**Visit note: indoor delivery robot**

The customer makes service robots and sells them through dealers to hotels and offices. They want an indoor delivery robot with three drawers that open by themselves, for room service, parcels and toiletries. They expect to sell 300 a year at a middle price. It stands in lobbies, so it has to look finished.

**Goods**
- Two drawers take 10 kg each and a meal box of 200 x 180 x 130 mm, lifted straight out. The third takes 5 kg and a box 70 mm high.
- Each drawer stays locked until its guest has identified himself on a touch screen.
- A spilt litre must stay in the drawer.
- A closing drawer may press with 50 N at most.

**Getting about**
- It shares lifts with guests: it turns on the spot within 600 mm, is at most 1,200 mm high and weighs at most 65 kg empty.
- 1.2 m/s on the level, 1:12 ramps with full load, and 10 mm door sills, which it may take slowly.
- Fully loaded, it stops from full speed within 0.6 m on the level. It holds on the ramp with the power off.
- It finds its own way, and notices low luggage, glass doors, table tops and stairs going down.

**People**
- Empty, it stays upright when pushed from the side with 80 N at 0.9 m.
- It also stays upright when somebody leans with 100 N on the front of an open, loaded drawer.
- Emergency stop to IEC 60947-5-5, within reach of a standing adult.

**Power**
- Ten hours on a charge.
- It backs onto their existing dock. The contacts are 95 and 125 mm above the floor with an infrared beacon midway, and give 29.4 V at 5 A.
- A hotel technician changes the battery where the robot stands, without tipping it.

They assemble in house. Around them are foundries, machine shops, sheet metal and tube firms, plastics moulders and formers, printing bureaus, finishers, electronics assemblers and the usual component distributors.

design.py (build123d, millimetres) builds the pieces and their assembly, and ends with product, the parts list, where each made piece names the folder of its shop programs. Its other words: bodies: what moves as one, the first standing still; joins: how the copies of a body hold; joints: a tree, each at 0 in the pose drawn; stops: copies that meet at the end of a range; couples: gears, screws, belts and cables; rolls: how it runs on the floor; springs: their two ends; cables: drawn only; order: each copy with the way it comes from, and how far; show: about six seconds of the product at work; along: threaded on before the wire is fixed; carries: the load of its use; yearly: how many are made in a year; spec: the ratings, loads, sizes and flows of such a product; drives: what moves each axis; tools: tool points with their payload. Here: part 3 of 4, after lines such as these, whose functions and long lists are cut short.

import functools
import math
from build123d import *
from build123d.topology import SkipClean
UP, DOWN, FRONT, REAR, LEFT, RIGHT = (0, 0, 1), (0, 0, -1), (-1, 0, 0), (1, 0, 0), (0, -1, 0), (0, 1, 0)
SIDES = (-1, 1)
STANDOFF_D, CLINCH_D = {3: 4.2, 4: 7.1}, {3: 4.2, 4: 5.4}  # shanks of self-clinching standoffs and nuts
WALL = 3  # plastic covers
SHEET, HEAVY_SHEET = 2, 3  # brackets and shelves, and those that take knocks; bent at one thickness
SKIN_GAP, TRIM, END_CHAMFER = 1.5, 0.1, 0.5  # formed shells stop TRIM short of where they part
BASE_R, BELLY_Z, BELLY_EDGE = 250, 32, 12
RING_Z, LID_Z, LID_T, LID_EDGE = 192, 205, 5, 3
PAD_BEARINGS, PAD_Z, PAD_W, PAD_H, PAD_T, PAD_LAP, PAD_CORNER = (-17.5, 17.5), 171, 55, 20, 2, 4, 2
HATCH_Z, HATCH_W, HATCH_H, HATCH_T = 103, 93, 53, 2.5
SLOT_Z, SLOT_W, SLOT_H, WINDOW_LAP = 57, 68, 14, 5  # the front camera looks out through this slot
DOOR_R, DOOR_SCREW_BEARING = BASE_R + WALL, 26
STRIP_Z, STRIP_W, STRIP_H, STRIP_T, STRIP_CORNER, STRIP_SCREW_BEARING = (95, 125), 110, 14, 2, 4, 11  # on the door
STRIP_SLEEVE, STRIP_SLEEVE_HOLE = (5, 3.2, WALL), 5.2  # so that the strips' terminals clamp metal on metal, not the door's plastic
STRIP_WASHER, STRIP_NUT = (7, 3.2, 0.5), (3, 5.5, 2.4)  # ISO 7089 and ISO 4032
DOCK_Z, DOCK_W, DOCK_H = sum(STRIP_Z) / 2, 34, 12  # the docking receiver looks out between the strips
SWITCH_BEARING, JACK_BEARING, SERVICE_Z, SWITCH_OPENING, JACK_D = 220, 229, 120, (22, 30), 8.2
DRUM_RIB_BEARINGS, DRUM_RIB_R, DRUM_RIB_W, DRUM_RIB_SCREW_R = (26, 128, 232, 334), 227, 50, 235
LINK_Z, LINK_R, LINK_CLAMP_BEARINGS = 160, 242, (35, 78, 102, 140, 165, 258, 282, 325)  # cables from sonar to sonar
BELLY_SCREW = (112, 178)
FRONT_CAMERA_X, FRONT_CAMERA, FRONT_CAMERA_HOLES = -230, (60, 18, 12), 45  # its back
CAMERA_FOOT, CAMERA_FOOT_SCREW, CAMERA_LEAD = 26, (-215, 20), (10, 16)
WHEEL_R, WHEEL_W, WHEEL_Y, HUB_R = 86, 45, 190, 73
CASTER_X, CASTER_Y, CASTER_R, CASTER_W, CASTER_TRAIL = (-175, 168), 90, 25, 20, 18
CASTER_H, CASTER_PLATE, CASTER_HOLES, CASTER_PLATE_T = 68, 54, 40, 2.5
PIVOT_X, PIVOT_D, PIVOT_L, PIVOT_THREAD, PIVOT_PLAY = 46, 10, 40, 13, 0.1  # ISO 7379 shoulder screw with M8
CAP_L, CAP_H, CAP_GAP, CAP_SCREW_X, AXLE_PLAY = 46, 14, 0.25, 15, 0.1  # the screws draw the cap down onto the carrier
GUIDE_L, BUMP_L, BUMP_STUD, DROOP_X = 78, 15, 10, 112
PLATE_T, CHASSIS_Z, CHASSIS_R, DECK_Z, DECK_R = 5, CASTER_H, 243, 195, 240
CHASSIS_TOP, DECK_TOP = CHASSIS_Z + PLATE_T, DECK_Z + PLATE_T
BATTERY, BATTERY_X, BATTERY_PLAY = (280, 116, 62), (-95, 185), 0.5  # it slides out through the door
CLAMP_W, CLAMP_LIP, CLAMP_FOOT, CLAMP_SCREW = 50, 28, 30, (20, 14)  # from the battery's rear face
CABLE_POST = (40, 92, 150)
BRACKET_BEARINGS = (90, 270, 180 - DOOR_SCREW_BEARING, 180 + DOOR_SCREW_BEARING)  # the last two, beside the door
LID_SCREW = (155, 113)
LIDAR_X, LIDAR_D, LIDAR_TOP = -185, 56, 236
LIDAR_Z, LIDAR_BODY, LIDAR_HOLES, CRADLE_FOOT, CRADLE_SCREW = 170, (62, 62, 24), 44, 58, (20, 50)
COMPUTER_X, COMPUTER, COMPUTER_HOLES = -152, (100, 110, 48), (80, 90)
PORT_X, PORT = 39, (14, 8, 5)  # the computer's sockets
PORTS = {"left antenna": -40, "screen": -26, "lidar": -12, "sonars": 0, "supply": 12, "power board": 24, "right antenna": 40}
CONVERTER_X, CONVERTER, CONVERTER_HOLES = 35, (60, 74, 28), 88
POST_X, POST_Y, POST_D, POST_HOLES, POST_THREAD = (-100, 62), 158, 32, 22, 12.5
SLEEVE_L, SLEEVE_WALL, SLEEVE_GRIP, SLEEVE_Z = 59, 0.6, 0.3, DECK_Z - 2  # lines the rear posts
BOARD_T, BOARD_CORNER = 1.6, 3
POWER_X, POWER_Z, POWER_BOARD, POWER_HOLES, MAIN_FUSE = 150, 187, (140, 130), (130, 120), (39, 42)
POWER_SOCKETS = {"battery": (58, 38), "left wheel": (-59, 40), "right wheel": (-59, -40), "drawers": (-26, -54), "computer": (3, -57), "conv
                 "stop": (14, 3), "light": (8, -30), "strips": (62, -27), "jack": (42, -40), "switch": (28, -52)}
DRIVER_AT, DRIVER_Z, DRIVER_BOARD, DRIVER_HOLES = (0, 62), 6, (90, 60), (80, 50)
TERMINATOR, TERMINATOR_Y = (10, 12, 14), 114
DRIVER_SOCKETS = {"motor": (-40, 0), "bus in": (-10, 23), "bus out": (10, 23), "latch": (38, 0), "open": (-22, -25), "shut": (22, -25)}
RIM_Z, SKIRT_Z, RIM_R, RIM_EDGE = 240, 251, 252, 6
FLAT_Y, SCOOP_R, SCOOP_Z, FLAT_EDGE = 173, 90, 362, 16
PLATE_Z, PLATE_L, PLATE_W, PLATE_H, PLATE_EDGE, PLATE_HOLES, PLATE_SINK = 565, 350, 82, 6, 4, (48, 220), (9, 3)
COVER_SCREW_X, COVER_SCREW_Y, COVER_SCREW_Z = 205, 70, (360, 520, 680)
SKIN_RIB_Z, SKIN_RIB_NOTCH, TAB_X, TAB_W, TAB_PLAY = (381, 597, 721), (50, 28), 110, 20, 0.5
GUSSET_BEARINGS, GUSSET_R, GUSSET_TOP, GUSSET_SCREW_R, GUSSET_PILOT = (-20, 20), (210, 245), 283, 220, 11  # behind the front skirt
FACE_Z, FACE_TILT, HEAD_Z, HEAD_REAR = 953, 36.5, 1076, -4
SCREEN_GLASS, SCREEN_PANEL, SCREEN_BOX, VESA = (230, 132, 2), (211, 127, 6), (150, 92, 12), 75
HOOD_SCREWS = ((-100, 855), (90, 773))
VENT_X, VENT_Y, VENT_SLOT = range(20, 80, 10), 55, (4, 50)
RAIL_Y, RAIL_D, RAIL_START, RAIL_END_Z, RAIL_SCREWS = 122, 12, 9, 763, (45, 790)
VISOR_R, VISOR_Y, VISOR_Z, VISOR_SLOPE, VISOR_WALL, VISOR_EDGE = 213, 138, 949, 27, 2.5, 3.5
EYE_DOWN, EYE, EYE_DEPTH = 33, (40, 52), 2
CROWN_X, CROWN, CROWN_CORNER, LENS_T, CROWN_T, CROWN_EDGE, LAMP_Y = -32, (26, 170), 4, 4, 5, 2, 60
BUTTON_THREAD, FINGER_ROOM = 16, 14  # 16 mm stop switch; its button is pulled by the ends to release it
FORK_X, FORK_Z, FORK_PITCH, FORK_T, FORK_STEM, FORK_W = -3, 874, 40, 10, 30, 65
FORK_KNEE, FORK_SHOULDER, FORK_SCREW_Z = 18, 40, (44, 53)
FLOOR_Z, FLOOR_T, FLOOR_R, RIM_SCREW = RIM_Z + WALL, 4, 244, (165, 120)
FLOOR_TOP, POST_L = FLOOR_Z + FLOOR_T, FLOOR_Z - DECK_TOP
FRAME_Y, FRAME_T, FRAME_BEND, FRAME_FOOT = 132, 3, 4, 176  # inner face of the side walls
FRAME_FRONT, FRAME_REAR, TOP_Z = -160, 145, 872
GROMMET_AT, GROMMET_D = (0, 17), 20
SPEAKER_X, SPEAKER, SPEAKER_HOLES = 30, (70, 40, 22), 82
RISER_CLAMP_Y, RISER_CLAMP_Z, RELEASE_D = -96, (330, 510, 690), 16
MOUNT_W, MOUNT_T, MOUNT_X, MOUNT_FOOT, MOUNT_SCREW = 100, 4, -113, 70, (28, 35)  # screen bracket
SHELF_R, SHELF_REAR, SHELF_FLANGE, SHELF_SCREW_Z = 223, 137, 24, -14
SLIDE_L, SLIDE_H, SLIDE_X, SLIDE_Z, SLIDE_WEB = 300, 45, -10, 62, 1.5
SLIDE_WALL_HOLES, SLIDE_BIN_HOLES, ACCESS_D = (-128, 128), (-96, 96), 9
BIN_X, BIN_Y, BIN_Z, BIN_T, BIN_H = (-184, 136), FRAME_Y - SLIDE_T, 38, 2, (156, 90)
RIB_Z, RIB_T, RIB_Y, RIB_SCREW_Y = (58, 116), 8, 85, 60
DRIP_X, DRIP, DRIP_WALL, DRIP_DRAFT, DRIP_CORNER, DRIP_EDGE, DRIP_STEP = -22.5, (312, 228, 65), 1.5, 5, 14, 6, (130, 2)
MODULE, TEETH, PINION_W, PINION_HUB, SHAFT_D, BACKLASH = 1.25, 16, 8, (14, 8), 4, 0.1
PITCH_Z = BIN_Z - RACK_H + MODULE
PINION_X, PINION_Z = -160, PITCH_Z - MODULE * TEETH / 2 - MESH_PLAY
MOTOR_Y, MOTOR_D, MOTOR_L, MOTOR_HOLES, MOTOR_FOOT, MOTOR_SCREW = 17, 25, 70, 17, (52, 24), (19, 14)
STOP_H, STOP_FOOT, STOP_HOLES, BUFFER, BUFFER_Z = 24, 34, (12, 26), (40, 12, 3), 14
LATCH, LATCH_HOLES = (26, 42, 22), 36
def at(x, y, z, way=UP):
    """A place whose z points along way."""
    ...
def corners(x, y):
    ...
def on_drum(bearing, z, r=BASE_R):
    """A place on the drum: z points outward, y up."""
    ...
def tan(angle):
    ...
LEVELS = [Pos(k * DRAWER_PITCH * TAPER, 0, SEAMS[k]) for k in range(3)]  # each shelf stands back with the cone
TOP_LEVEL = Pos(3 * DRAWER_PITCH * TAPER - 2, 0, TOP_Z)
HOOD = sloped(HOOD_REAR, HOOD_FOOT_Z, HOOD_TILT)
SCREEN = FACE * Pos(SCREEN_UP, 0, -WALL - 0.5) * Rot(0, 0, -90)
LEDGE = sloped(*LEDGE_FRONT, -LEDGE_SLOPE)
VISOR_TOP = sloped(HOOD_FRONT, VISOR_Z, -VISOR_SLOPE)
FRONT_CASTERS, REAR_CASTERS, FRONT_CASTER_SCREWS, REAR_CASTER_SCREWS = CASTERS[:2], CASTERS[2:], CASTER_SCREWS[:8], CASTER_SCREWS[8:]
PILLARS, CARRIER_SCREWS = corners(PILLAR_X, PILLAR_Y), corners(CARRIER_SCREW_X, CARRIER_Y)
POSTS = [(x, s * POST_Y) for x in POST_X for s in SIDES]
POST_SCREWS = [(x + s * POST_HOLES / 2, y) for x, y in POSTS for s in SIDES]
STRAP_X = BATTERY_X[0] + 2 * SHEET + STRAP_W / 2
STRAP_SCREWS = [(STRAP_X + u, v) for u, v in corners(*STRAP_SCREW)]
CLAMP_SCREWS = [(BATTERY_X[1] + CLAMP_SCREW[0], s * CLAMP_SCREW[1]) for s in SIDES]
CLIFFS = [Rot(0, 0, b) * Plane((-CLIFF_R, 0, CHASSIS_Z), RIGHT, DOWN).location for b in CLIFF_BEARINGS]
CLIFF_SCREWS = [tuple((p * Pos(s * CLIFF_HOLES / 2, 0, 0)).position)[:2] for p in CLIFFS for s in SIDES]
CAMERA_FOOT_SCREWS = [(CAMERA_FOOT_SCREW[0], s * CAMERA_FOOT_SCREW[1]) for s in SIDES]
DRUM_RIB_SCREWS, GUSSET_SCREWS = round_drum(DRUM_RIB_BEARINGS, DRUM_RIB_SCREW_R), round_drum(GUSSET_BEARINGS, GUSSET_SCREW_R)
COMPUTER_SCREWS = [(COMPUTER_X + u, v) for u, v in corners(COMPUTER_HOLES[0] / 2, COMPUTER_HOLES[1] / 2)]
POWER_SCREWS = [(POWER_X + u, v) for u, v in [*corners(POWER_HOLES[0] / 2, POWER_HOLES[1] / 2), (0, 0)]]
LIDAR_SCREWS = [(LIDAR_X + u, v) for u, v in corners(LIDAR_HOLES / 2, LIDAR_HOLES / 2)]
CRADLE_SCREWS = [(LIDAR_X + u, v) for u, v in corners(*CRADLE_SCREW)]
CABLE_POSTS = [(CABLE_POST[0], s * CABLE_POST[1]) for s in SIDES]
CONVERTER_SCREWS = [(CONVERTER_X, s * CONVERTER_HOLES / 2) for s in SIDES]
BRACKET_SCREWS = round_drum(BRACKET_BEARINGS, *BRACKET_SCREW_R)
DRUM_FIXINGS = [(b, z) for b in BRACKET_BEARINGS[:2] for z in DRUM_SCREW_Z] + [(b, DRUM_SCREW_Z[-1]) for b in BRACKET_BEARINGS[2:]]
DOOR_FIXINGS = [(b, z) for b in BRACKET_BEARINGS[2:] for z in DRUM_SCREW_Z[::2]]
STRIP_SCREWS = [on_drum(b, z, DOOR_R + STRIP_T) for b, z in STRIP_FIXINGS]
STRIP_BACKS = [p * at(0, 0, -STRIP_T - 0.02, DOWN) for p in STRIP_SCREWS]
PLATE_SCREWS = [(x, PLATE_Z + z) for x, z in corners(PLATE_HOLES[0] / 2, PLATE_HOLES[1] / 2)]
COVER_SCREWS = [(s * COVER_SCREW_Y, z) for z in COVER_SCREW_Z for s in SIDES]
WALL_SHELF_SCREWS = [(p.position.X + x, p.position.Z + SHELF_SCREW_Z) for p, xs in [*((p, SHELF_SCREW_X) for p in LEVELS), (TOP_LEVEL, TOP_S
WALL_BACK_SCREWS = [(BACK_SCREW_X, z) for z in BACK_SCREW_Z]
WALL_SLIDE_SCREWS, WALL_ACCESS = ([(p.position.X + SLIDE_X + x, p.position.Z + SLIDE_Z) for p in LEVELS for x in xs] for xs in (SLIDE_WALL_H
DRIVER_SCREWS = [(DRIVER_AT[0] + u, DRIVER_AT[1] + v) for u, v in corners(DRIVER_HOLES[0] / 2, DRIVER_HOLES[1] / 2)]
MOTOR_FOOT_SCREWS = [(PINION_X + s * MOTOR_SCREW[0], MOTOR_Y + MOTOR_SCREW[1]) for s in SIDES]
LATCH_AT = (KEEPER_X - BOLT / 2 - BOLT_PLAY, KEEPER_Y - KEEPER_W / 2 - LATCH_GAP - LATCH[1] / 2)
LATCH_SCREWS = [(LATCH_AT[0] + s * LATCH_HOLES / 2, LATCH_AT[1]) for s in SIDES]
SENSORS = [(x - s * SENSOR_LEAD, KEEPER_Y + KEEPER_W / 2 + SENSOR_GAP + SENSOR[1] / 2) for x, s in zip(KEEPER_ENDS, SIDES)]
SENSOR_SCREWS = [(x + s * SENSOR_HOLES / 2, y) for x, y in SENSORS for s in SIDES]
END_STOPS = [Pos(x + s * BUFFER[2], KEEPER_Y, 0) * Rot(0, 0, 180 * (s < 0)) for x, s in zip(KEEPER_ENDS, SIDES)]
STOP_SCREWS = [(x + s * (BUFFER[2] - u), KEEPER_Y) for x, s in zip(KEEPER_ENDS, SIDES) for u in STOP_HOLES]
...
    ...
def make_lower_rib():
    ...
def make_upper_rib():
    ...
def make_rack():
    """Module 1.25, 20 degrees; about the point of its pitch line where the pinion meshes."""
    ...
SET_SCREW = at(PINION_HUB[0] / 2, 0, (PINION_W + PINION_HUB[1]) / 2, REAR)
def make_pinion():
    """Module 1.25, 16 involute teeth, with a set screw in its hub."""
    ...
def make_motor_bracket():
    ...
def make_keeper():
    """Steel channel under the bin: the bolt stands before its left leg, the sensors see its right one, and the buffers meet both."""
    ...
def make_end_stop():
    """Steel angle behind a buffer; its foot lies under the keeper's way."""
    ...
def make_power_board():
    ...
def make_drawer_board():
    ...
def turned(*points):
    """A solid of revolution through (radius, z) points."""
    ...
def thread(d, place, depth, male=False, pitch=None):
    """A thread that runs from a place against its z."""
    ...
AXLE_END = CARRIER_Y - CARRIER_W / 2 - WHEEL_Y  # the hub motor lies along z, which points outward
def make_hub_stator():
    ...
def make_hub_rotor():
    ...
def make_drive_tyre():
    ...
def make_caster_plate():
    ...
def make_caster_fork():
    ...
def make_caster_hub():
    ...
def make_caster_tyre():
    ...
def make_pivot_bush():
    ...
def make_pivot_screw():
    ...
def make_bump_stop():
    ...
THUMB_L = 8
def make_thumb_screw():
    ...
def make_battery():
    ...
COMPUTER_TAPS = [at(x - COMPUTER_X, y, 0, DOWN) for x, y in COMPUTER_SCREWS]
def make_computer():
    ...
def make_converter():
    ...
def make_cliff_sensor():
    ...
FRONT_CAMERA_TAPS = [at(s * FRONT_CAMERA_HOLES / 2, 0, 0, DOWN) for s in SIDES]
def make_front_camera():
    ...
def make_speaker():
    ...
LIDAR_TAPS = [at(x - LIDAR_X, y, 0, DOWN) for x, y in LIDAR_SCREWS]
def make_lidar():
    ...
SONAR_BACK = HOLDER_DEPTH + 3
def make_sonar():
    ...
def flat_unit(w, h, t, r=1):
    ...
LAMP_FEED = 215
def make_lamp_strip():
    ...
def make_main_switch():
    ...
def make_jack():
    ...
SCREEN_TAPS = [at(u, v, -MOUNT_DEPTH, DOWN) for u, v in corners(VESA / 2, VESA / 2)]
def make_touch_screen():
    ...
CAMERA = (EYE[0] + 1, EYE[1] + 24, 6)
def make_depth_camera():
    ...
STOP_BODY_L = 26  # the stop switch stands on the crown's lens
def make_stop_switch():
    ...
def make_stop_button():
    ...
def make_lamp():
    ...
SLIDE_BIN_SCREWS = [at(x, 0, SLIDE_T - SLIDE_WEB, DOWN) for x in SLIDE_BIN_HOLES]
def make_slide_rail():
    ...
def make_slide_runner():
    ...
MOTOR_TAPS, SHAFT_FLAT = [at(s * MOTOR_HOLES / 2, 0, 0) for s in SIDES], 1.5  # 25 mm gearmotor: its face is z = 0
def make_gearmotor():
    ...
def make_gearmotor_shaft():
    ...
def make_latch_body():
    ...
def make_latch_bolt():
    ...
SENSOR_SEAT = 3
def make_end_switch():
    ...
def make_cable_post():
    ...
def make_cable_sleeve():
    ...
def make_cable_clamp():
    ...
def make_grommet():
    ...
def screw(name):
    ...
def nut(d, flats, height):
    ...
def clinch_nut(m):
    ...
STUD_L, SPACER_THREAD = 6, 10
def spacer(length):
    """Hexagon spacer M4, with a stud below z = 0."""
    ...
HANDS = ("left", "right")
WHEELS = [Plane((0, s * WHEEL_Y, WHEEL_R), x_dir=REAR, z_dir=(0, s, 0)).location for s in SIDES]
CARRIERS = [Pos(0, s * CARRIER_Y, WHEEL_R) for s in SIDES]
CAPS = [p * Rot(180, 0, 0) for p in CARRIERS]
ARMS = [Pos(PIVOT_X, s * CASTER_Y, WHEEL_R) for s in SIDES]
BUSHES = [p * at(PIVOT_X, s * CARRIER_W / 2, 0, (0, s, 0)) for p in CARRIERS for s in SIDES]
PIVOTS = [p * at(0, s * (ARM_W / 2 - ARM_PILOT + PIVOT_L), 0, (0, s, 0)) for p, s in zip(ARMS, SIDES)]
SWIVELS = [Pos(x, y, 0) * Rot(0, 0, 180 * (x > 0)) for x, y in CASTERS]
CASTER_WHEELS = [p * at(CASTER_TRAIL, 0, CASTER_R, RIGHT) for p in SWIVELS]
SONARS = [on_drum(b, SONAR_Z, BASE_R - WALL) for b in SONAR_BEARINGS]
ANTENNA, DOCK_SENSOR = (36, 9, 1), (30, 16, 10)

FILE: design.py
ANTENNAS = [on_drum(b, PAD_Z, math.sqrt(BASE_R**2 - (ANTENNA[0] / 2) ** 2)) for b in PAD_BEARINGS]
DOCK = on_drum(180, DOCK_Z, math.sqrt((BASE_R - PAD_T) ** 2 - (DOCK_SENSOR[0] / 2) ** 2))
LINK_CLAMPS = [on_drum(b, LINK_Z, BASE_R - WALL - TRIM) * Rot(180, 0, 90) for b in LINK_CLAMP_BEARINGS]
FRONT_EYE = Plane((FRONT_CAMERA_X, 0, SLOT_Z), LEFT, FRONT).location
POWER = Pos(POWER_X, 0, POWER_Z) * Rot(180, 0, 0)
SKIN_RIBS = [[Pos(0, 0, z + RIB_T * (s < 0)) * Rot(180 * (s < 0), 0, 0) for s in SIDES] for z in SKIN_RIB_Z]
MAIN_SWITCH, JACK = on_drum(SWITCH_BEARING, SERVICE_Z), on_drum(JACK_BEARING, SERVICE_Z)
SLIDES = [p * at(SLIDE_X, s * FRAME_Y, SLIDE_Z, (0, -s, 0)) for p in LEVELS for s in SIDES]
MOTOR = Plane((PINION_X, MOTOR_Y, PINION_Z), x_dir=REAR, z_dir=LEFT).location
PINION = Plane((PINION_X, 0, PINION_Z), x_dir=UP, z_dir=RIGHT).location
CROWN_SEAT = Pos(CROWN_X, 0, HEAD_Z + LENS_T)
CAMERA_SEAT = VISOR_TOP * Pos(-0.4 - EYE_DOWN, 0, 0)
SIDE_SPACER, COVER_SPACER = FLAT_Y - WALL - FRAME_Y - FRAME_T, COVER_SCREW_X - WALL - FRAME_REAR - SHEET
HOOD_STANDOFF, POWER_STANDOFF, BELLY_SPACER = 6, DECK_TOP - POWER_Z, CHASSIS_Z - BELLY_Z - WALL
BUS_END = LEVELS[2] * Pos(DRIVER_AT[0] + DRIVER_SOCKETS["bus out"][0], TERMINATOR_Y, 0)


def level(points, z, way=UP):
    return [at(x, y, z, way) for x, y in points]


def on_walls(points, y, inward=False):
    """Places on both side walls, y from the middle."""
    return [at(x, s * y, z, (0, -s if inward else s, 0)) for s in SIDES for x, z in points]


def in_drawers(places):
    return [p * q for p in LEVELS for q in places]


FLANGE_SCREWS = [WALL_SHELF_SCREWS[2 * k:2 * k + 2] for k in range(4)] + [WALL_BACK_SCREWS]  # three shelves, top plate, back wall
SCREWS = {  # name: standard part, the seats of its heads
    "Caster screw, thread lock": ("ISO7380 M5x8", level(FRONT_CASTER_SCREWS, CASTER_H - CASTER_PLATE_T, DOWN)),
    "Arm screw, thread lock": ("ISO7380 M5x12", level(REAR_CASTER_SCREWS, CASTER_H - CASTER_PLATE_T, DOWN)),
    "Chassis screw": ("ISO7380 M6x16", level(PILLARS, CHASSIS_Z, DOWN)),
    "Carrier screw, thread lock": ("ISO4762 M6x16", level(CARRIER_SCREWS, CHASSIS_Z, DOWN)),
    "Deck screw": ("ISO7380 M6x16", level(PILLARS, DECK_TOP)),
    "Guide screw": ("ISO7380 M6x16", level(REAR_CASTERS, DECK_TOP)),
    "Cap screw, thread lock": ("ISO4762 M6x25", [p * at(s * CAP_SCREW_X, 0, -CAP_GAP - CAP_H, DOWN) for p in CAPS for s in SIDES]),
    "Cliff sensor screw": ("ISO7380 M3x8", level(CLIFF_SCREWS, CHASSIS_Z - 3, DOWN)),
    "Camera screw": ("ISO7380 M3x6", FRONT_CAMERA_SCREWS),
    "Camera bracket screw": ("ISO7380 M4x8", level(CAMERA_FOOT_SCREWS, CHASSIS_Z - SHEET, DOWN)),
    "Strap screw": ("ISO7380 M4x8", level(STRAP_SCREWS, CHASSIS_TOP + SHEET)),
    "Computer screw": ("ISO7380 M4x10", level(COMPUTER_SCREWS, CHASSIS_Z, DOWN)),
    "Power board screw": ("ISO7380 M3x6", level(POWER_SCREWS, POWER_Z - BOARD_T, DOWN)),
    "Converter screw": ("ISO7380 M4x8", level(CONVERTER_SCREWS, DECK_Z - 3, DOWN)),
    "Lidar screw": ("ISO7380 M3x6", level(LIDAR_SCREWS, LIDAR_Z - SHEET, DOWN)),
    "Cradle screw": ("ISO7380 M4x8", level(CRADLE_SCREWS, DECK_Z - SHEET, DOWN)),
    "Bracket screw": ("ISO7380 M4x10", level(BRACKET_SCREWS, DECK_TOP)),
    "Post screw": ("ISO4762 M5x16", level(POST_SCREWS, DECK_Z, DOWN)),
    "Foot screw": ("ISO4762 M5x16", level(POST_SCREWS, FLOOR_TOP + FRAME_T)),
    "Drum screw": ("ISO7380 M3x6", [on_drum(b, z) for b, z in DRUM_FIXINGS]),
    "Drum rib screw": ("ISO7380 M4x12", level(DRUM_RIB_SCREWS, CHASSIS_TOP + RIB_T)),
    "Door screw": ("ISO7380 M3x10", [on_drum(b, z, DOOR_R) for b, z in DOOR_FIXINGS]),
    "Belly screw": ("ISO7380 M4x10", level(corners(*BELLY_SCREW), BELLY_Z - 0.1, DOWN)),  # the formed dish is so much thicker in its floor
    "Strip screw": ("ISO7380 M3x12", STRIP_SCREWS),
    "Lid screw": ("ISO7380 M4x10", level(corners(*LID_SCREW), LID_Z + LID_T)),
    "Rim screw": ("ISO7380 M4x8", level(corners(*RIM_SCREW), RIM_Z, DOWN)),
    "Gusset screw": ("TAPPING 3.5x16", level(GUSSET_SCREWS, RIM_Z, DOWN)),
    "Frame screw": ("ISO7380 M4x8", [p for pair in FLANGE_SCREWS for p in on_walls(pair, FRAME_Y + FRAME_T)]),
    "Slide screw, thread lock": ("ISO7380 M4x6", [p * at(x, 0, SLIDE_WEB) for p in SLIDES for x in SLIDE_WALL_HOLES]),
    "Bin screw, thread lock": ("ISO7380 M4x6", [p * q for p in SLIDES for q in SLIDE_BIN_SCREWS]),
    "Rib screw": ("TAPPING 3.5x9.5", in_drawers(BIN_FRONT_SCREWS)),
    "Bin floor screw, thread lock": ("ISO7380 M3x6", in_drawers(BIN_FLOOR_SCREWS)),
    "Motor screw, thread lock": ("ISO7380 M3x6", in_drawers([MOTOR * p * Pos(0, 0, SHEET) for p in MOTOR_TAPS])),
    "Unit screw": ("ISO7380 M3x6", in_drawers(level(MOTOR_FOOT_SCREWS, SHEET) + level(LATCH_SCREWS, 1.5))),
    "Stop screw": ("ISO7380 M3x8", in_drawers(level(SENSOR_SCREWS, SENSOR_SEAT) + level(STOP_SCREWS, HEAVY_SHEET))),
    "Drawer board screw": ("ISO7380 M3x6", in_drawers(level(DRIVER_SCREWS, DRIVER_Z + BOARD_T))),
    "Speaker screw": ("ISO7380 M3x8", level(SPEAKER_SCREWS, TOP_Z + 3)),
    "Screen screw": ("ISO7380 M4x10", VESA_SCREWS),

    "Mount screw": ("ISO7380 M4x8", level(MOUNT_SCREWS, TOP_Z + MOUNT_T)),
    "Band screw": ("TAPPING 3.5x9.5", level(BAND_SCREWS, TOP_Z - SHEET, DOWN)),
    "Rail screw": ("ISO7380 M4x8", [Pos(0, s * RAIL_Y, 0) * p for s in SIDES for p in RAIL_SCREW_PLACES]),
    "Fork screw": ("TAPPING 3.5x13", FORK_SCREWS),
    "Fork plate screw": ("TAPPING 3.5x9.5", [KNEE * p for p in FORK_PLATE_SEATS]),
    "Hood screw": ("ISO7380 M4x8", HOOD_SEATS),
    "Side plate screw": ("ISO7380 M4x12", on_walls(PLATE_SCREWS, FLAT_Y + PLATE_H - PLATE_SINK[1])),
    "Cover screw": ("ISO7380 M4x10", [at(COVER_SCREW_X, y, z, REAR) for y, z in COVER_SCREWS]),
}


def each(shape, places):
    return [place * shape for place in places]


def screws(name):
    return each(screw(SCREWS[name][0]), SCREWS[name][1])


if __name__ == "__main__":
    assembly = Compound(children=[
        Pos(0, 0, CHASSIS_Z) * make_chassis_plate(),  # Chassis plate-1
        Pos(0, 0, DECK_Z) * make_deck(),  # Deck-1
        *each(make_pillar(), level(PILLARS, CHASSIS_TOP)),  # Pillar
        *each(make_caster_plate(), SWIVELS),  # Caster plate
        *each(make_caster_fork(), SWIVELS),  # Caster fork
        *each(make_caster_hub(), CASTER_WHEELS),  # Caster hub
        *each(make_caster_tyre(), CASTER_WHEELS),  # Caster tyre
        *each(make_hub_stator(), WHEELS),  # Hub motor stator
        *each(make_hub_rotor(), WHEELS),  # Hub motor rotor
        *each(make_drive_tyre(), WHEELS),  # Drive tyre
        *each(make_wheel_carrier(), CARRIERS),  # Wheel carrier
        *each(make_axle_cap(), CAPS),  # Axle cap
        *each(make_pivot_bush(), BUSHES),  # Pivot bush
        *each(make_caster_arm(), ARMS),  # Caster arm
        *each(make_pivot_screw(), PIVOTS),  # Pivot screw, thread lock
        *each(make_wheel_spring(), level(REAR_CASTERS, SPRING_Z)),  # Wheel spring
        *each(make_spring_guide(), level(REAR_CASTERS, DECK_Z - GUIDE_L)),  # Spring guide
        *each(make_bump_stop(), level(REAR_CASTERS, DECK_Z - GUIDE_L, DOWN)),  # Bump stop
        *each(flat_unit(*BUFFER), [at(DROOP_X, s * CASTER_Y, CHASSIS_TOP, DOWN) * Rot(0, 0, 90) for s in SIDES]),  # Droop stop
        Pos(sum(BATTERY_X) / 2, 0, CHASSIS_TOP) * make_battery(),  # Battery-1
        Pos(STRAP_X, 0, 0) * make_battery_strap(),  # Battery strap-1
        Pos() * make_battery_clamp(),  # Battery clamp-1
        Pos(BATTERY_X[1] - CLAMP_LIP + PAD[0] / 2 + SHEET, 0, BATTERY_TOP + PAD[2]) * flat_unit(*PAD),  # Battery pad-1
        *each(make_thumb_screw(), level(CLAMP_SCREWS, CHASSIS_TOP + SHEET)),  # Thumb screw
        *each(make_cable_post(), level(CABLE_POSTS, DECK_Z, DOWN)),  # Cable post
        Pos(COMPUTER_X, 0, CHASSIS_TOP) * make_computer(),  # Computer-1
        *each(make_cliff_sensor(), CLIFFS),  # Cliff sensor
        Pos() * make_camera_bracket(),  # Camera bracket-1
        FRONT_EYE * make_front_camera(),  # Front camera-1
        *each(tube(STANDOFF_D[3], 3, POWER_STANDOFF), level(POWER_SCREWS, DECK_TOP, DOWN)),  # Power board standoff
        POWER * make_power_board(),  # Power board-1
        at(CONVERTER_X, 0, DECK_Z, DOWN) * Rot(0, 0, 90) * make_converter(),  # Converter-1
        Pos(LIDAR_X, 0, 0) * make_lidar_cradle(),  # Lidar cradle-1
        Pos(LIDAR_X, 0, LIDAR_Z) * make_lidar(),  # Lidar-1
        *each(tube(STANDOFF_D[4], 4, LID_Z - DECK_Z), level(corners(*LID_SCREW), DECK_Z)),  # Lid standoff
        *each(make_post(), level(POSTS, DECK_TOP)),  # Post
        *each(make_drum_bracket(), [Rot(0, 0, b + 90) for b in BRACKET_BEARINGS]),  # Drum bracket
        Pos() * make_lamp_strip(),  # Lamp strip-1
        Pos() * make_drum(),  # Drum-1
        *each(make_drum_rib(), [Rot(0, 0, b) * Pos(0, 0, CHASSIS_TOP) for b in DRUM_RIB_BEARINGS]),  # Drum rib
        Pos() * make_service_door(),  # Service door-1
        *each(spacer(BELLY_SPACER), level(corners(*BELLY_SCREW), CHASSIS_Z, DOWN)),  # Belly spacer
        Pos() * make_belly(),  # Belly-1
        Pos() * make_light_ring(),  # Light ring-1
        Pos(0, 0, LID_Z) * make_base_lid(),  # Base lid-1
        Pos(0, 0, HATCH_Z) * make_hatch(),  # Hatch-1
        *each(make_antenna_cover(), [Rot(0, 0, b) * Pos(0, 0, PAD_Z) for b in PAD_BEARINGS]),  # Antenna cover
        *each(flat_unit(*ANTENNA), ANTENNAS),  # Antenna
        Pos(0, 0, SLOT_Z) * make_camera_window(),  # Camera window-1
        Pos(0, 0, DOCK_Z) * Rot(0, 0, 180) * make_dock_window(),  # Dock window-1
        DOCK * flat_unit(*DOCK_SENSOR),  # Dock sensor-1
        *each(make_sonar_holder(), SONARS),  # Sonar holder
        *each(make_sonar(), SONARS),  # Sonar
        *each(make_charging_strip(), [Pos(0, 0, z) * Rot(0, 0, 180) for z in STRIP_Z]),  # Charging strip
        *each(tube(*STRIP_SLEEVE), STRIP_BACKS),  # Strip sleeve
        *each(tube(*STRIP_WASHER), [p * Pos(0, 0, WALL) for p in STRIP_BACKS]),  # Strip washer
        *each(nut(*STRIP_NUT), [p * Pos(0, 0, WALL + STRIP_WASHER[2] + k * STRIP_NUT[2]) for k in range(2) for p in STRIP_BACKS]),  # Strip nut
        MAIN_SWITCH * make_main_switch(),  # Main switch-1
        JACK * make_jack(),  # Charging jack-1
        JACK * at(0, 0, -WALL - 0.1, DOWN) * nut(8, 13, 4),  # Jack nut-1
        Pos() * make_skirt_rim(),  # Skirt rim-1
        Pos(0, 0, FLOOR_Z) * make_cabinet_floor(),  # Cabinet floor-1
        Pos() * make_left_wall(),  # Left wall-1
        Pos() * make_right_wall(),  # Right wall-1
        *each(make_cable_sleeve(), level(POSTS[2:], SLEEVE_Z)),  # Cable sleeve
        Pos() * make_back_wall(),  # Back wall-1
        *each(clinch_nut(4), [p for pair in FLANGE_SCREWS for p in on_walls(pair, FRAME_Y - SHEET, True)]),  # Clinch nut
        *each(clinch_nut(4), on_walls(WALL_SLIDE_SCREWS, FRAME_Y + FRAME_T)),  # Slide nut
        *each(clinch_nut(4), on_walls(PLATE_SCREWS, FRAME_Y, True) + [at(FRAME_REAR, y, z, FRONT) for y, z in COVER_SCREWS]),  # Spacer nut
        *each(clinch_nut(4), level(MOUNT_SCREWS, TOP_Z - SHEET, DOWN)),  # Mount nut
        *each(clinch_nut(3), in_drawers(level(SHELF_NUTS, -SHEET, DOWN))),  # Shelf nut
        *each(clinch_nut(3), level(SPEAKER_SCREWS, TOP_Z - SHEET, DOWN)),  # Speaker nut
        *each(make_cable_clamp(), [Plane((FRAME_REAR + SHEET, RISER_CLAMP_Y, z), RIGHT, REAR).location for z in RISER_CLAMP_Z] + LINK_CLAMPS),  # Cable clamp
        *each(make_grommet(), in_drawers([at(GROMMET_AT[0], FRAME_Y, GROMMET_AT[1], RIGHT)])),  # Grommet
        *each(tube(STANDOFF_D[4], 4, HOOD_STANDOFF), on_walls(HOOD_SCREWS, FRAME_Y)),  # Hood standoff
        *each(spacer(SIDE_SPACER), on_walls(PLATE_SCREWS, FRAME_Y + FRAME_T)),  # Side spacer
        *each(spacer(COVER_SPACER), [at(FRAME_REAR + SHEET, y, z, REAR) for y, z in COVER_SCREWS]),  # Cover spacer
        *each(make_shelf(), LEVELS),  # Shelf
        *each(make_slide_rail(), SLIDES),  # Slide rail
        *each(make_slide_runner(), SLIDES),  # Slide runner
        *each(make_deep_bin(), LEVELS[:2]),  # Deep bin
        LEVELS[2] * make_shallow_bin(),  # Shallow bin-1
        *each(clinch_nut(4), in_drawers(BIN_NUTS)),  # Bin nut
        *each(make_drip_tray(), in_drawers([Pos(DRIP_X, 0, BIN_Z + BIN_T)])),  # Drip tray
        *each(make_lower_rib(), in_drawers([Pos(BIN_X[0], 0, RIB_Z[0])])),  # Lower rib
        *each(make_upper_rib(), in_drawers([Pos(BIN_X[0], 0, RIB_Z[1])])),  # Upper rib
        Pos() * make_lower_front(),  # Lower front-1
        Pos() * make_middle_front(),  # Middle front-1
        Pos() * make_upper_front(),  # Upper front-1
        *each(make_rack(), in_drawers([Pos(PINION_X, 0, PITCH_Z)])),  # Rack
        *each(make_keeper(), LEVELS),  # Keeper
        *each(make_motor_bracket(), LEVELS),  # Motor bracket
        *each(make_gearmotor(), in_drawers([MOTOR])),  # Gearmotor
        *each(make_gearmotor_shaft(), in_drawers([MOTOR * Rot(0, 0, 90)])),  # Gearmotor shaft
        *each(make_pinion(), in_drawers([PINION])),  # Pinion
        *each(turned((0, -5), (1.15, -5), (1.5, -4.6), (1.5, 0), (0, 0)), in_drawers([PINION * SET_SCREW * Pos(0, 0, SHAFT_FLAT + 5 - PINION_HUB[0] / 2)])),  # Set screw, thread lock
        *each(make_latch_body(), in_drawers([Pos(*LATCH_AT, 0)])),  # Latch body
        *each(make_latch_bolt(), in_drawers([Pos(*LATCH_AT, 0)])),  # Latch bolt
        *each(make_end_switch(), in_drawers(level(SENSORS, 0))),  # End switch
        *each(make_end_stop(), in_drawers(END_STOPS)),  # End stop
        *each(flat_unit(*BUFFER), in_drawers([p * at(0, 0, BUFFER_Z, REAR) for p in END_STOPS])),  # Buffer
        *each(tube(STANDOFF_D[3], 3, DRIVER_Z + SHEET), in_drawers(level(DRIVER_SCREWS, -SHEET))),  # Drawer board standoff
        *each(make_drawer_board(), in_drawers([Pos(*DRIVER_AT, DRIVER_Z)])),  # Drawer board
        BUS_END * at(0, 0, 0, DOWN) * flat_unit(*TERMINATOR),  # Bus terminator-1
        TOP_LEVEL * make_top_plate(),  # Top plate-1
        *each(make_speaker(), level([(SPEAKER_X, s * VENT_Y) for s in SIDES], TOP_Z)),  # Speaker
        Pos() * make_screen_bracket(),  # Screen bracket-1
        SCREEN * make_touch_screen(),  # Touch screen-1
        HOOD * make_hood(),  # Hood-1
        *each(make_rail(), [Pos(0, s * RAIL_Y, 0) for s in SIDES]),  # Guard rail
        Pos(CROWN_X, 0, HEAD_Z) * make_crown_lens(),  # Crown lens-1
        CROWN_SEAT * make_crown(),  # Crown-1
        *each(make_lamp(), level([(CROWN_X, s * LAMP_Y) for s in SIDES], HEAD_Z - WALL - 1)),  # Crown lamp
        CROWN_SEAT * make_stop_switch(),  # Stop switch-1
        CROWN_SEAT * make_stop_button(),  # Emergency stop button-1
        at(CROWN_X, 0, HEAD_Z - WALL, DOWN) * nut(BUTTON_THREAD, 19, 3),  # Stop switch nut-1
        *each(make_fork(), [HOLDER * Pos(s * FORK_PITCH / 2 + FORK_T / 2, 0, FORK_W / 2) * Rot(0, -90, 0) for s in SIDES]),  # Holder fork
        HOLDER * Pos(0, sum(FORK_SCREW_Z) / 2, -WALL - SHEET) * make_fork_backing(),  # Holder backing-1
        KNEE * make_fork_plate(),  # Holder plate-1
        Pos() * make_left_skin(),  # Left skin-1
        Pos() * make_right_skin(),  # Right skin-1
        *each(make_lower_skin_rib(), SKIN_RIBS[0]),  # Lower skin rib
        *each(make_middle_skin_rib(), SKIN_RIBS[1]),  # Middle skin rib
        *each(make_upper_skin_rib(), SKIN_RIBS[2]),  # Upper skin rib
        *each(make_side_plate(), on_walls([(0, PLATE_Z)], FLAT_Y)),  # Side plate
        Pos() * make_front_skirt(),  # Front skirt-1
        *each(make_skirt_gusset(), [Rot(0, 0, b) for b in GUSSET_BEARINGS]),  # Skirt gusset
        Pos() * make_front_band(),  # Front band-1
        Pos(0, 0, TOP_Z) * make_band_rib(),  # Band rib-1
        LEDGE * make_visor(),  # Sensor window-1
        CAMERA_SEAT * make_depth_camera(),  # Depth camera-1
        Pos() * make_rear_cover(),  # Rear cover-1
        *screws("Caster screw, thread lock"),  # Caster screw, thread lock
        *screws("Arm screw, thread lock"),  # Arm screw, thread lock
        *screws("Chassis screw"),  # Chassis screw
        *screws("Carrier screw, thread lock"),  # Carrier screw, thread lock
        *screws("Deck screw"),  # Deck screw
        *screws("Guide screw"),  # Guide screw
        *screws("Cap screw, thread lock"),  # Cap screw, thread lock
        *screws("Cliff sensor screw"),  # Cliff sensor screw
        *screws("Camera screw"),  # Camera screw
        *screws("Camera bracket screw"),  # Camera bracket screw
        *screws("Strap screw"),  # Strap screw
        *screws("Computer screw"),  # Computer screw
        *screws("Power board screw"),  # Power board screw
        *screws("Converter screw"),  # Converter screw
        *screws("Lidar screw"),  # Lidar screw
        *screws("Cradle screw"),  # Cradle screw
        *screws("Bracket screw"),  # Bracket screw
        *screws("Post screw"),  # Post screw
        *screws("Foot screw"),  # Foot screw
        *screws("Drum screw"),  # Drum screw
        *screws("Drum rib screw"),  # Drum rib screw
        *screws("Door screw"),  # Door screw
        *screws("Belly screw"),  # Belly screw
        *screws("Strip screw"),  # Strip screw
        *screws("Lid screw"),  # Lid screw
        *screws("Rim screw"),  # Rim screw
        *screws("Gusset screw"),  # Gusset screw
        *screws("Frame screw"),  # Frame screw
        *screws("Slide screw, thread lock"),  # Slide screw, thread lock
        *screws("Bin screw, thread lock"),  # Bin screw, thread lock
        *screws("Rib screw"),  # Rib screw
        *screws("Bin floor screw, thread lock"),  # Bin floor screw, thread lock
        *screws("Motor screw, thread lock"),  # Motor screw, thread lock
        *screws("Unit screw"),  # Unit screw
        *screws("Stop screw"),  # Stop screw
        *screws("Drawer board screw"),  # Drawer board screw
        *screws("Speaker screw"),  # Speaker screw
        *screws("Screen screw"),  # Screen screw
        *screws("Mount screw"),  # Mount screw
        *screws("Band screw"),  # Band screw
        *screws("Rail screw"),  # Rail screw
        *screws("Fork screw"),  # Fork screw
        *screws("Fork plate screw"),  # Fork plate screw
        *screws("Hood screw"),  # Hood screw
        *screws("Side plate screw"),  # Side plate screw
        *screws("Cover screw"),  # Cover screw
    ])


# ---------------------------------------------------------------- cables


def cable(d, finish, *points):
    """A cable along straight runs through points, bent at three and a half diameters."""
    p = [q.position if isinstance(q, Location) else Vector(q) for q in points]
    ways = [(b - a).normalized() for a, b in zip(p, p[1:])]
    through = [["frame", p[0], ways[0]]]
    for corner, a, b in zip(p[1:], ways, ways[1:]):
        back = 3.5 * d * tan(a.get_angle(b) / 2)
        through += [["frame", corner - a * back, a], ["frame", corner + b * back, b]]
    through.append(["frame", p[-1], ways[-1]])
    return {"d": d, "finish": finish + " rubber", "through": [[body, [round(v, 2) for v in at_], [round(v, 3) for v in way]] for body, at_, way in through]}


def socket(name, z, pole=0):
    """Points from height z up into a socket of the power board."""
    x, y, top = (POWER * Pos(POWER_SOCKETS[name][0], POWER_SOCKETS[name][1] + pole, BOARD_T + 0.5)).position
    return (x, y, z), (x, y, top)


def port(name, z):
    """Points from height z down into a socket of the computer."""
    return (COMPUTER_X + PORT_X, PORTS[name], z), (COMPUTER_X + PORT_X, PORTS[name], CHASSIS_TOP + COMPUTER[2] - PORT[2])


def plug(name):
    """The mouth of a socket on the drawer board's edge."""
    u, v = DRIVER_SOCKETS[name]
    u, v = (math.copysign(DRIVER_BOARD[0] / 2, u), v) if not v else (u, math.copysign(DRIVER_BOARD[1] / 2, v))
    return Pos(DRIVER_AT[0] + u, DRIVER_AT[1] + v, DRIVER_Z + BOARD_T + 2)


def through_wall(k, name):
    """Points from the right side's hollow through a grommet to a bus socket."""
    x = GROMMET_AT[0] + math.copysign(3.5, DRIVER_SOCKETS[name][0])
    return [LEVELS[k] * p for p in (Pos(x, POST_Y, GROMMET_AT[1]), Pos(x, FRAME_Y - 12, GROMMET_AT[1]), plug(name))]


def sonar_link(a, b):
    """From the flank of one sonar to that of the next, through the clamps on the drum."""
    way, r = math.copysign(1, b - a), BASE_R - WALL - SONAR_BACK + 1.5
    along = (on_drum(a + way * k, LINK_Z, LINK_R) for k in range(12, 49, 6))
    return cable(3, "grey", on_drum(a + 3.5 * way, LINK_Z, r), *along, on_drum(b - 3.5 * way, LINK_Z, r))


def cliff_lead(place, z=CHASSIS_TOP + 12):
    """Up through the chassis plate, to the computer's front or side."""
    x, y, _ = place.position
    end = (COMPUTER_X - COMPUTER[0] / 2, 0.9 * y) if abs(y) < COMPUTER[1] / 2 else (x, math.copysign(COMPUTER[1] / 2, y))
    return cable(3, "grey", place, (x, y, z), (*end, z))


def strip_lead(finish, z, pole):
    """With a loop, so that the door can be laid aside before its plugs are pulled."""
    return cable(3, finish, on_drum(180 + STRIP_SCREW_BEARING, z, DOOR_R - 10), (201, 44, z), (201, -20, z), (230, -20, z), (230, 12, z), *socket("strips", z, pole))


def drawer_cables(place):
    plug_z, latch_y, behind = plug("motor").position.Z, LATCH_AT[1] - 13, SHELF_REAR - 5
    runs = [(4, Pos(PINION_X, MOTOR_Y + MOTOR_L, PINION_Z), Pos(PINION_X, 110, PINION_Z), Pos(-78, 110, plug_z), Pos(-78, DRIVER_AT[1], plug_z), plug("motor")),
            (3, Pos(LATCH_AT[0] + LATCH[0] / 2, latch_y, 4), Pos(behind, latch_y, 4), Pos(behind, DRIVER_AT[1], plug_z), plug("latch")),
            *((3, Pos(x - math.copysign(6, x), y, plug_z), Pos(plug(name).position.X, y, plug_z), plug(name)) for (x, y), name in zip(SENSORS, ("open", "shut")))]
    return [cable(d, "black", *(place * p for p in points)) for d, *points in runs]


RISER_X, LOFT_Z, SWITCH_BACK = FRAME_REAR + 6, TOP_Z + 20, BASE_R - 20
LOOM_AT, STOP_AT = (POST_X[1], -POST_Y - 4), (POST_X[1], 5 - POST_Y)
CABLES = [
    *(cable(4, finish, (BATTERY_X[1], -POWER_SOCKETS["battery"][1] - pole, 105), *socket("battery", 105, pole)) for finish, pole in (("red", 3.6), ("black", -3.6))),
    cable(4, "red", on_drum(SWITCH_BEARING, SERVICE_Z, SWITCH_BACK), on_drum(SWITCH_BEARING, SERVICE_Z, 212), on_drum(SWITCH_BEARING, 156, 212), (205, 100, 156), (205, 72, 156),
          *socket("switch", 156)),
    cable(4, "black", on_drum(JACK_BEARING, SERVICE_Z, BASE_R - 13), on_drum(JACK_BEARING, SERVICE_Z, 216), on_drum(JACK_BEARING, 149, 216), (212, 100, 149), (212, 64, 149),
          *socket("jack", 149)),
    strip_lead("red", STRIP_Z[1], -2.5), strip_lead("black", STRIP_Z[0], 2.5),
    cable(3, "grey", DOCK * Pos(0, 0, -DOCK_SENSOR[2]), (195, 0, DOCK_Z), (195, 0, 157), on_drum(180, 157, BASE_R - WALL - SONAR_BACK)),
    *(cable(7, "black", (0, s * (WHEEL_Y + AXLE_END + 6), WHEEL_R), (0, y, WHEEL_R), (0, y, CABLE_POST[2]), (60, y, CABLE_POST[2]), *socket(f"{hand} wheel", CABLE_POST[2]))
      for s, hand, (_, y) in zip(SIDES, HANDS, CABLE_POSTS)),
    cable(4, "red", *socket("converter", 150)[::-1], (50, 20, 150), (50, 20, DECK_Z - CONVERTER[2])),
    cable(4, "red", (CONVERTER_X - CONVERTER[0] / 2, 12, 178), *port("supply", 178)),
    cable(5, "grey", *socket("computer", 142)[::-1], (60, 57, 142), (-60, 24, 142), *port("power board", 142)),
    cable(3, "yellow", on_drum(LAMP_FEED, DECK_Z + 0.5, DECK_R + 1.7), on_drum(LAMP_FEED, 162, DECK_R + 1.7), (140, 112, 162), (140, 48, 158), *socket("light", 158)),
    cable(4, "grey", (LIDAR_X + LIDAR_BODY[0] / 2, -12, 178), *port("lidar", 178)),
    cable(3, "grey", on_drum(0, 155, BASE_R - WALL - SONAR_BACK), (-190, 0, 146), *port("sonars", 146)),
    *(sonar_link(a, b) for a, b in ((0, 60), (60, 120), (120, 180), (0, -60), (-60, -120))),
    *(cable(2, "black", p * Pos(0, 0, -ANTENNA[2]), p * Pos(0, 0, -50), *port(f"{hand} antenna", PAD_Z)) for p, hand in zip(ANTENNAS, HANDS[::-1])),
    cable(3, "grey", (FRONT_CAMERA_X, 0, SLOT_Z - 2), (CAMERA_FOOT_SCREW[0], 0, SLOT_Z - 2), (CAMERA_FOOT_SCREW[0], 0, 88), (COMPUTER_X - COMPUTER[0] / 2, 0, 88)),
    *map(cliff_lead, CLIFFS),
    cable(5, "blue", *socket("drawers", 160)[::-1], (92, 106, 160), (POST_X[1], POST_Y, 160), (POST_X[1], POST_Y, 272), *through_wall(0, "bus in")),
    *(cable(5, "blue", *through_wall(k, "bus out")[::-1], *through_wall(k + 1, "bus in")) for k in range(2)),
    cable(5, "blue", LEVELS[2] * plug("bus out"), BUS_END * Pos(0, -TERMINATOR[1] / 2, plug("bus out").position.Z)),
    *(c for p in LEVELS for c in drawer_cables(p)),
    cable(6, "black", *port("screen", 168)[::-1], (-40, -70, 168), (*LOOM_AT, 168), (*LOOM_AT, 276), (RISER_X, LOOM_AT[1], 276), (RISER_X, -102, 276),
          (RISER_X, -102, LOFT_Z), (-70, -102, LOFT_Z), SCREEN * Pos(102, 0, -14), SCREEN * Pos(SCREEN_BOX[0] / 2, 0, -14)),
    cable(4, "orange", *socket("stop", 158)[::-1], (90, -108, 158), (*STOP_AT, 158), (*STOP_AT, 267), (RISER_X, STOP_AT[1], 267), (RISER_X, -88, 267),
          (RISER_X, -88, LOFT_Z), (CROWN_X, -88, LOFT_Z), (CROWN_X, -88, 930), (CROWN_X, 0, 985), CROWN_SEAT * Pos(0, 0, -STOP_BODY_L)),
    cable(3, "grey", CAMERA_SEAT * Pos(CAMERA[0] / 2, 28, -VISOR_WALL - CAMERA[2] / 2), (-143, 34, 939), SCREEN * Pos(-62, -68, -16),
          SCREEN * Pos(-62, -SCREEN_BOX[1] / 2, -14)),
    *(cable(2, "red", (SPEAKER_X - SPEAKER[0] / 2, s * 68, TOP_Z + 12), (-50, s * 64, TOP_Z + 12), SCREEN * Pos(-s * 64, -20, -45), SCREEN * Pos(-s * 64, -20, -MOUNT_DEPTH))
      for s in SIDES),
    *(cable(2, "yellow", (CROWN_X, s * LAMP_Y, HEAD_Z - WALL - 5), (CROWN_X, s * LAMP_Y, 1040), SCREEN * Pos(-s * 64, 30, -40), SCREEN * Pos(-s * 64, 30, -MOUNT_DEPTH))
      for s in SIDES),
]

# ---------------------------------------------------------------- product

GREY, BASE_GREY, BLACK = "#929292 paint", "#7c7c7c paint", "#121212 plastic"
ALUMINIUM, BENT_ALUMINIUM, BENT_STEEL = ("aluminium 6061-T6", "aluminium"), ("aluminium 5052-H32", "aluminium"), ("steel DC01", "zinc steel")
PAINTED_STEEL, RIB = ("mild steel S235", "#303030 paint"), ("ABS", "grey plastic")

MADE = {
    # Both plates of the base are steel: their weight keeps the robot upright with a loaded drawer out.
    "Chassis plate": PAINTED_STEEL, "Deck": PAINTED_STEEL, "Pillar": ALUMINIUM, "Post": ("aluminium 6061-T6", "#555555 paint"),
    "Wheel carrier": ALUMINIUM, "Axle cap": ALUMINIUM, "Caster arm": ALUMINIUM, "Spring guide": ALUMINIUM, "Wheel spring": ("spring steel", "blackened steel"),
    "Battery strap": BENT_STEEL, "Battery clamp": BENT_STEEL, "Camera bracket": BENT_STEEL, "Drum bracket": BENT_STEEL, "Lidar cradle": BENT_STEEL,
    "Power board": ("FR4", "green plastic"),
    "Drum": ("ABS", BASE_GREY), "Belly": ("ABS", BASE_GREY), "Base lid": ("ABS", "#5a5a5a paint"), "Light ring": ("acrylic", "#ffe45c plastic"),
    "Hatch": ("PA12", BASE_GREY), "Antenna cover": ("ABS", BASE_GREY), "Dock window": ("acrylic", "#7c7c7c plastic"), "Sonar holder": ("ABS", "#6a6a6a plastic"),
    "Camera window": ("acrylic", "#7c7c7c plastic"), "Service door": ("ABS", BASE_GREY), "Drum rib": RIB,
    "Charging strip": ("brass C260", "nickel"), "Skirt rim": ("ABS", BLACK), "Cabinet floor": ALUMINIUM,
    "Left wall": BENT_ALUMINIUM, "Right wall": BENT_ALUMINIUM, "Back wall": BENT_ALUMINIUM, "Shelf": BENT_ALUMINIUM, "Top plate": BENT_ALUMINIUM,
    "Screen bracket": BENT_ALUMINIUM, "Deep bin": ("aluminium 5052-H32", "#d8d8d4 paint"), "Shallow bin": ("aluminium 5052-H32", "#d8d8d4 paint"),
    "Drip tray": ("ABS", "#e8e8e4 plastic"), "Lower rib": RIB, "Upper rib": RIB, "Lower front": ("ABS", GREY), "Middle front": ("ABS", GREY), "Upper front": ("ABS", GREY),
    "Rack": ("steel C45", "blackened steel"), "Pinion": ("brass C360", "brass"), "Keeper": BENT_STEEL, "End stop": BENT_STEEL,
    "Motor bracket": BENT_STEEL, "Drawer board": ("FR4", "green plastic"),
    "Hood": ("PC-ABS", "#929292 plastic"), "Guard rail": ("aluminium 6061-T4", "black paint"), "Crown lens": ("acrylic", "#f4f078 plastic"), "Crown": ("ABS", GREY),
    "Holder fork": ("acetal (POM)", BLACK), "Holder backing": BENT_ALUMINIUM, "Holder plate": ("aluminium 5052-H32", "#a8a8a8 paint"),
    "Left skin": ("ABS", GREY), "Right skin": ("ABS", GREY), "Side plate": ("ABS", "#9c9c9c paint"), "Front skirt": ("ABS", GREY), "Front band": ("ABS", GREY),
    "Lower skin rib": RIB, "Middle skin rib": RIB, "Upper skin rib": RIB, "Skirt gusset": RIB, "Band rib": RIB, "Sensor window": ("PC", BLACK), "Rear cover": ("ABS", GREY),
}


def unit(name, material, finish, grams, threads=None):
    return {"bought": name, "material": material, "finish": finish, "grams": grams, **({"threads": threads} if threads else {})}


HUB_MOTOR = "hub servo motor 172 mm 24 V 200 W 7 N m with encoder, CAN driver and spring-applied 6 N m brake 24 V 10 W, IP65"
CASTER = "swivel caster 50 mm, 400 N, ball race"
SLIDE = "ball bearing drawer slide 300 x 45 x 12.7, full extension, 45 kg"
GEARMOTOR = "geared DC motor 25 mm 24 V 80 rpm 0.5 N m, D shaft 4 x 20, with Hall encoder and suppression capacitors"
SOLENOID = "solenoid latch 24 V 6 W, spring return, with manual release"
STOP_SWITCH = "emergency stop switch to IEC 60947-5-5, 24 V 2 A, latching, pulled to release, two normally closed contacts, M16"
SCREW_FINISH = {**dict.fromkeys(("Drum screw", "Door screw", "Lid screw", "Side plate screw", "Fork plate screw"), "blackened steel"), "Strip screw": "nickel"}
BOUGHT = {
    "Hub motor stator": unit(HUB_MOTOR, "steel", "steel", 2250), "Hub motor rotor": unit(HUB_MOTOR, "aluminium", "#8a8a8a paint", 1400),
    "Drive tyre": unit(HUB_MOTOR, "polyurethane", "black rubber", 300),
    "Caster plate": unit(CASTER, "steel", "zinc steel", 100), "Caster fork": unit(CASTER, "steel", "zinc steel", 55),
    "Caster hub": unit(CASTER, "PA6", "#707070 plastic", 25), "Caster tyre": unit(CASTER, "polyurethane", "black rubber", 20),
    "Pivot bush": unit("flanged polymer bush 10 x 12 x 10", "acetal (POM)", "#404040 plastic", 1),
    "Pivot screw, thread lock": unit("shoulder screw ISO 7379 10 x 40, M8", "steel", "blackened steel", 40, [thread(8, Pos(0, 0, -PIVOT_L), PIVOT_THREAD, True)]),
    "Bump stop": unit("rubber buffer 16 x 15 with M6 stud", "rubber", "black rubber", 8, [thread(6, Pos(), BUMP_STUD, True)]),
    "Droop stop": unit("self-adhesive rubber buffer 40 x 12 x 3", "rubber", "black rubber", 2),
    "Thumb screw": unit("knurled thumb screw DIN 464 M4 x 8", "steel", "zinc steel", 8, [thread(4, Pos(), THUMB_L, True)]),
    "Cliff sensor": unit("infrared cliff sensor 5 V 0.1 W, time of flight", "ABS", "black plastic", 8),
    "Front camera": unit("depth camera 60 x 18 x 12, 5 V 1.5 W, USB, field 90 x 60 degrees", "aluminium", "#202020 plastic", 25, [thread(3, p, 6) for p in FRONT_CAMERA_TAPS]),
    "Battery": unit("lithium battery 24 V 25 Ah, 280 x 116 x 62, made to order, with BMS protection and thermistor", "plastic", "#2858b0 plastic", 4500),
    "Battery pad": unit("self-adhesive foam pad 46 x 20 x 6", "foam", "black rubber", 1),
    "Computer": unit("fanless computer 12 V 15 W with IMU, CAN, isolated outputs, analogue inputs, Wi-Fi and 4G", "aluminium", "#303438 paint", 700, [thread(4, p, 8) for p in COMPUTER_TAPS]),
    "Converter": unit("DC-DC converter 24 V to 12 V 5 A", "aluminium", "aluminium", 220),
    "Lidar": unit("2D lidar scanner 5 V 2.5 W, 20 m", "plastic", "#202020 plastic", 190, [thread(3, p, 7) for p in LIDAR_TAPS]),
    "Sonar": unit("ultrasonic sensor 5 V 0.1 W, RS485", "ABS", "#6a6a6a plastic", 16), "Dock sensor": unit("infrared docking receiver 5 V, RS485", "ABS", "black plastic", 6),
    "Antenna": unit("self-adhesive antenna", "plastic", "black plastic", 1), "Lamp strip": unit("self-adhesive LED strip 24 V 6 W, yellow", "silicone", "#ffe45c plastic", 40),
    "Main switch": unit("snap-in rocker switch 32 V 10 A", "PA6", "black plastic", 25),
    "Charging jack": {"bought": "JACK 5.5x2.1"}, "Jack nut": {"bought": "ISO4035 M8x1"},
    "Strip sleeve": unit("round spacer 3.2 x 5 x 3, brass, nickel plated", "brass", "nickel", 0.3), "Strip washer": {"bought": "ISO7089 M3", "finish": "nickel"},
    "Strip nut": {"bought": "ISO4032 M3", "finish": "nickel"},  # two on each screw, locked on the lead's lug
    **{name: {"bought": "CLINCH M4"} for name in ("Clinch nut", "Slide nut", "Spacer nut", "Mount nut", "Bin nut")},
    **{name: {"bought": "CLINCH M3"} for name in ("Shelf nut", "Speaker nut")},
    "Cable post": unit("nylon cable standoff with M4 stud, for a 7 mm cable", "PA6", "white plastic", 3, [thread(4, Pos(), PLATE_T, True)]),
    "Cable clamp": unit("self-adhesive cable clamp 26 x 14", "PA6", "white plastic", 1),
    "Power board standoff": {"bought": f"STANDOFF M3x{POWER_STANDOFF}"}, "Drawer board standoff": {"bought": f"STANDOFF M3x{DRIVER_Z + SHEET}"},
    "Lid standoff": {"bought": f"STANDOFF M4x{LID_Z - DECK_Z}"}, "Hood standoff": {"bought": f"STANDOFF M4x{HOOD_STANDOFF}"},
    **{name: unit(f"hexagon spacer M4 x {n}, male and female", "steel", "zinc steel", round(n / 3), [thread(4, Pos(), STUD_L, True), thread(4, Pos(0, 0, n), SPACER_THREAD)])
       for name, n in (("Side spacer", SIDE_SPACER), ("Cover spacer", COVER_SPACER), ("Belly spacer", BELLY_SPACER))},
    "Cable sleeve": unit("rubber sleeving 19 x 0.6, 59 long, pressed oval", "rubber", "black rubber", 3),
    "Bus terminator": unit("self-adhesive CAN terminator 120 ohm, with lead", "plastic", "black plastic", 3),
    "Grommet": unit("open grommet 20 x 15 x 3", "rubber", "black rubber", 2),
    "Slide rail": unit(SLIDE, "steel", "zinc steel", 240), "Slide runner": unit(SLIDE, "steel", "zinc steel", 205),
    "Gearmotor": unit(GEARMOTOR, "steel", "steel", 110, [thread(3, p, 6) for p in MOTOR_TAPS]), "Gearmotor shaft": unit(GEARMOTOR, "steel", "steel", 3),
    "Set screw, thread lock": {"bought": "ISO4026 M3x5"},
    "Latch body": unit(SOLENOID, "steel", "zinc steel", 90), "Latch bolt": unit(SOLENOID, "steel", "chrome", 15),
    "End switch": unit("inductive proximity switch 24 V NPN, 4 mm", "PBT-GF30", "#e07818 plastic", 12),
    "Buffer": unit("self-adhesive rubber buffer 40 x 12 x 3", "rubber", "black rubber", 2),
    "Speaker": unit("enclosed speaker 8 ohm 5 W", "ABS", "black plastic", 60),
    "Touch screen": unit("touch screen 9 inch 12 V 6 W with cover glass, USB-C hub and amplifier, VESA 75", "aluminium", "#8c8e90 paint", 620, [thread(4, p, 7) for p in SCREEN_TAPS]),
    "Depth camera": unit("depth camera 5 V 1.5 W, USB", "ABS", "#3c3626 plastic", 35), "Crown lamp": {"bought": "LED 3", "finish": "#f4f078 plastic"},
    "Stop switch": unit(STOP_SWITCH, "brass", "nickel", 22, [thread(BUTTON_THREAD, Pos(), 16, True, 1)]), "Emergency stop button": unit(STOP_SWITCH, "PC", "#e04040 plastic", 5),
    "Stop switch nut": unit("panel nut M16 x 1", "brass", "nickel", 2.8, [thread(BUTTON_THREAD, Pos(0, 0, 3), 3, pitch=1)]),
    **{name: {"bought": size, **({"finish": SCREW_FINISH[name]} if name in SCREW_FINISH else {})} for name, (size, _) in SCREWS.items()},
}


def copies(name, count=None, k=0):
    """The k-th run of count copies; all of them for a screw."""
    count = count or len(SCREWS[name][1])
    return [f"{name}-{k * count + i + 1}" for i in range(count)]


def one(k, *names):
    return [f"{name}-{k + 1}" for name in names]


def put(names, way, travel=30):
    return {"put": [names] if isinstance(names, str) else names, "from": [round(v, 4) for v in way], "travel": travel}


def out_of(place, sign=1):
    return Plane(place).z_dir * sign


def drive_in(name, count=None, k=0, sunk=0):
    """Steps that drive a run of screws, each along its own axis, to seats that may lie sunk."""
    names = copies(name, count, k)
    ways = [tuple(round(v, 4) for v in out_of(SCREWS[name][1][int(n.rpartition("-")[2]) - 1])) for n in names]
    length = float(SCREWS[name][0].rpartition("x")[2])
    return [put([n for n, w in zip(names, ways) if w == way], way, length + sunk + 1) for way in dict.fromkeys(ways)]


def group(name, first, *steps):
    return {"group": name, "steps": [{"put": [first]}, *steps]}


BINS = ("Deep bin-1", "Deep bin-2", "Shallow bin-1")
FRONTS = ("Lower front-1", "Middle front-1", "Upper front-1")
WALLS = ("Left wall-1", "Right wall-1")
SKINS, SKIN_RIB_NAMES = ("Left skin-1", "Right skin-1"), ("Lower skin rib", "Middle skin rib", "Upper skin rib")
BACK_NUTS, DRUM_CLAMPS = copies("Spacer nut", 14)[8:], copies("Cable clamp", 3 + len(LINK_CLAMPS))[3:]


def caster(k):
    return one(k, "Caster plate", "Caster fork", "Caster hub", "Caster tyre")


def drive_steps(k):
    outward = (0, SIDES[k], 0)
    return [group(f"{HANDS[k]} arm", f"Caster arm-{k + 1}", put(caster(k + 2), DOWN), *drive_in("Arm screw, thread lock", 4, k)),
            group(f"{HANDS[k]} drive", f"Wheel carrier-{k + 1}", *(put(name, (0, s, 0), 12) for name, s in zip(copies("Pivot bush", 2, k), SIDES)),
                  put(f"@{HANDS[k]} arm", (0, -SIDES[k], 0)), put(f"Pivot screw, thread lock-{k + 1}", outward, 55),
                  put(one(k, "Hub motor stator", "Hub motor rotor", "Drive tyre"), UP, 30), put(f"Axle cap-{k + 1}", UP), *drive_in("Cap screw, thread lock", 2, k)),
            put(f"@{HANDS[k]} drive", UP, 80)]


def skin_steps(k):
    outward, name = (0, SIDES[k], 0), f"{HANDS[k]} skin"
    return [group(name, SKINS[k], put(one(k, *SKIN_RIB_NAMES), (0, -SIDES[k], 0), 40)),
            put(copies("Side spacer", 4, k), outward, 10), put(f"@{name}", outward, 120), put(f"Side plate-{k + 1}", outward)]


def clinch_steps(k):
    return [put(copies("Clinch nut", 2, 2 * k + i), (0, -s, 0), 5) for i, s in enumerate(SIDES)]


def wall_steps(k):
    inward = (0, -SIDES[k], 0)
    slides = [step for n in range(k, 6, 2) for step in (put(one(n, "Slide rail", "Slide runner"), inward), *drive_in("Slide screw, thread lock", 2, n))]
    grommets = [put(copies("Grommet", 3), RIGHT, 10)] if SIDES[k] > 0 else []
    return [group(f"{HANDS[k]} wall", WALLS[k], put(copies("Hood standoff", 2, k), inward, 10), put(copies("Spacer nut", 4, k), inward, 5),
                  put(copies("Slide nut", 6, k), (0, SIDES[k], 0), 5), *slides, *grommets), put(f"@{HANDS[k]} wall", UP)]
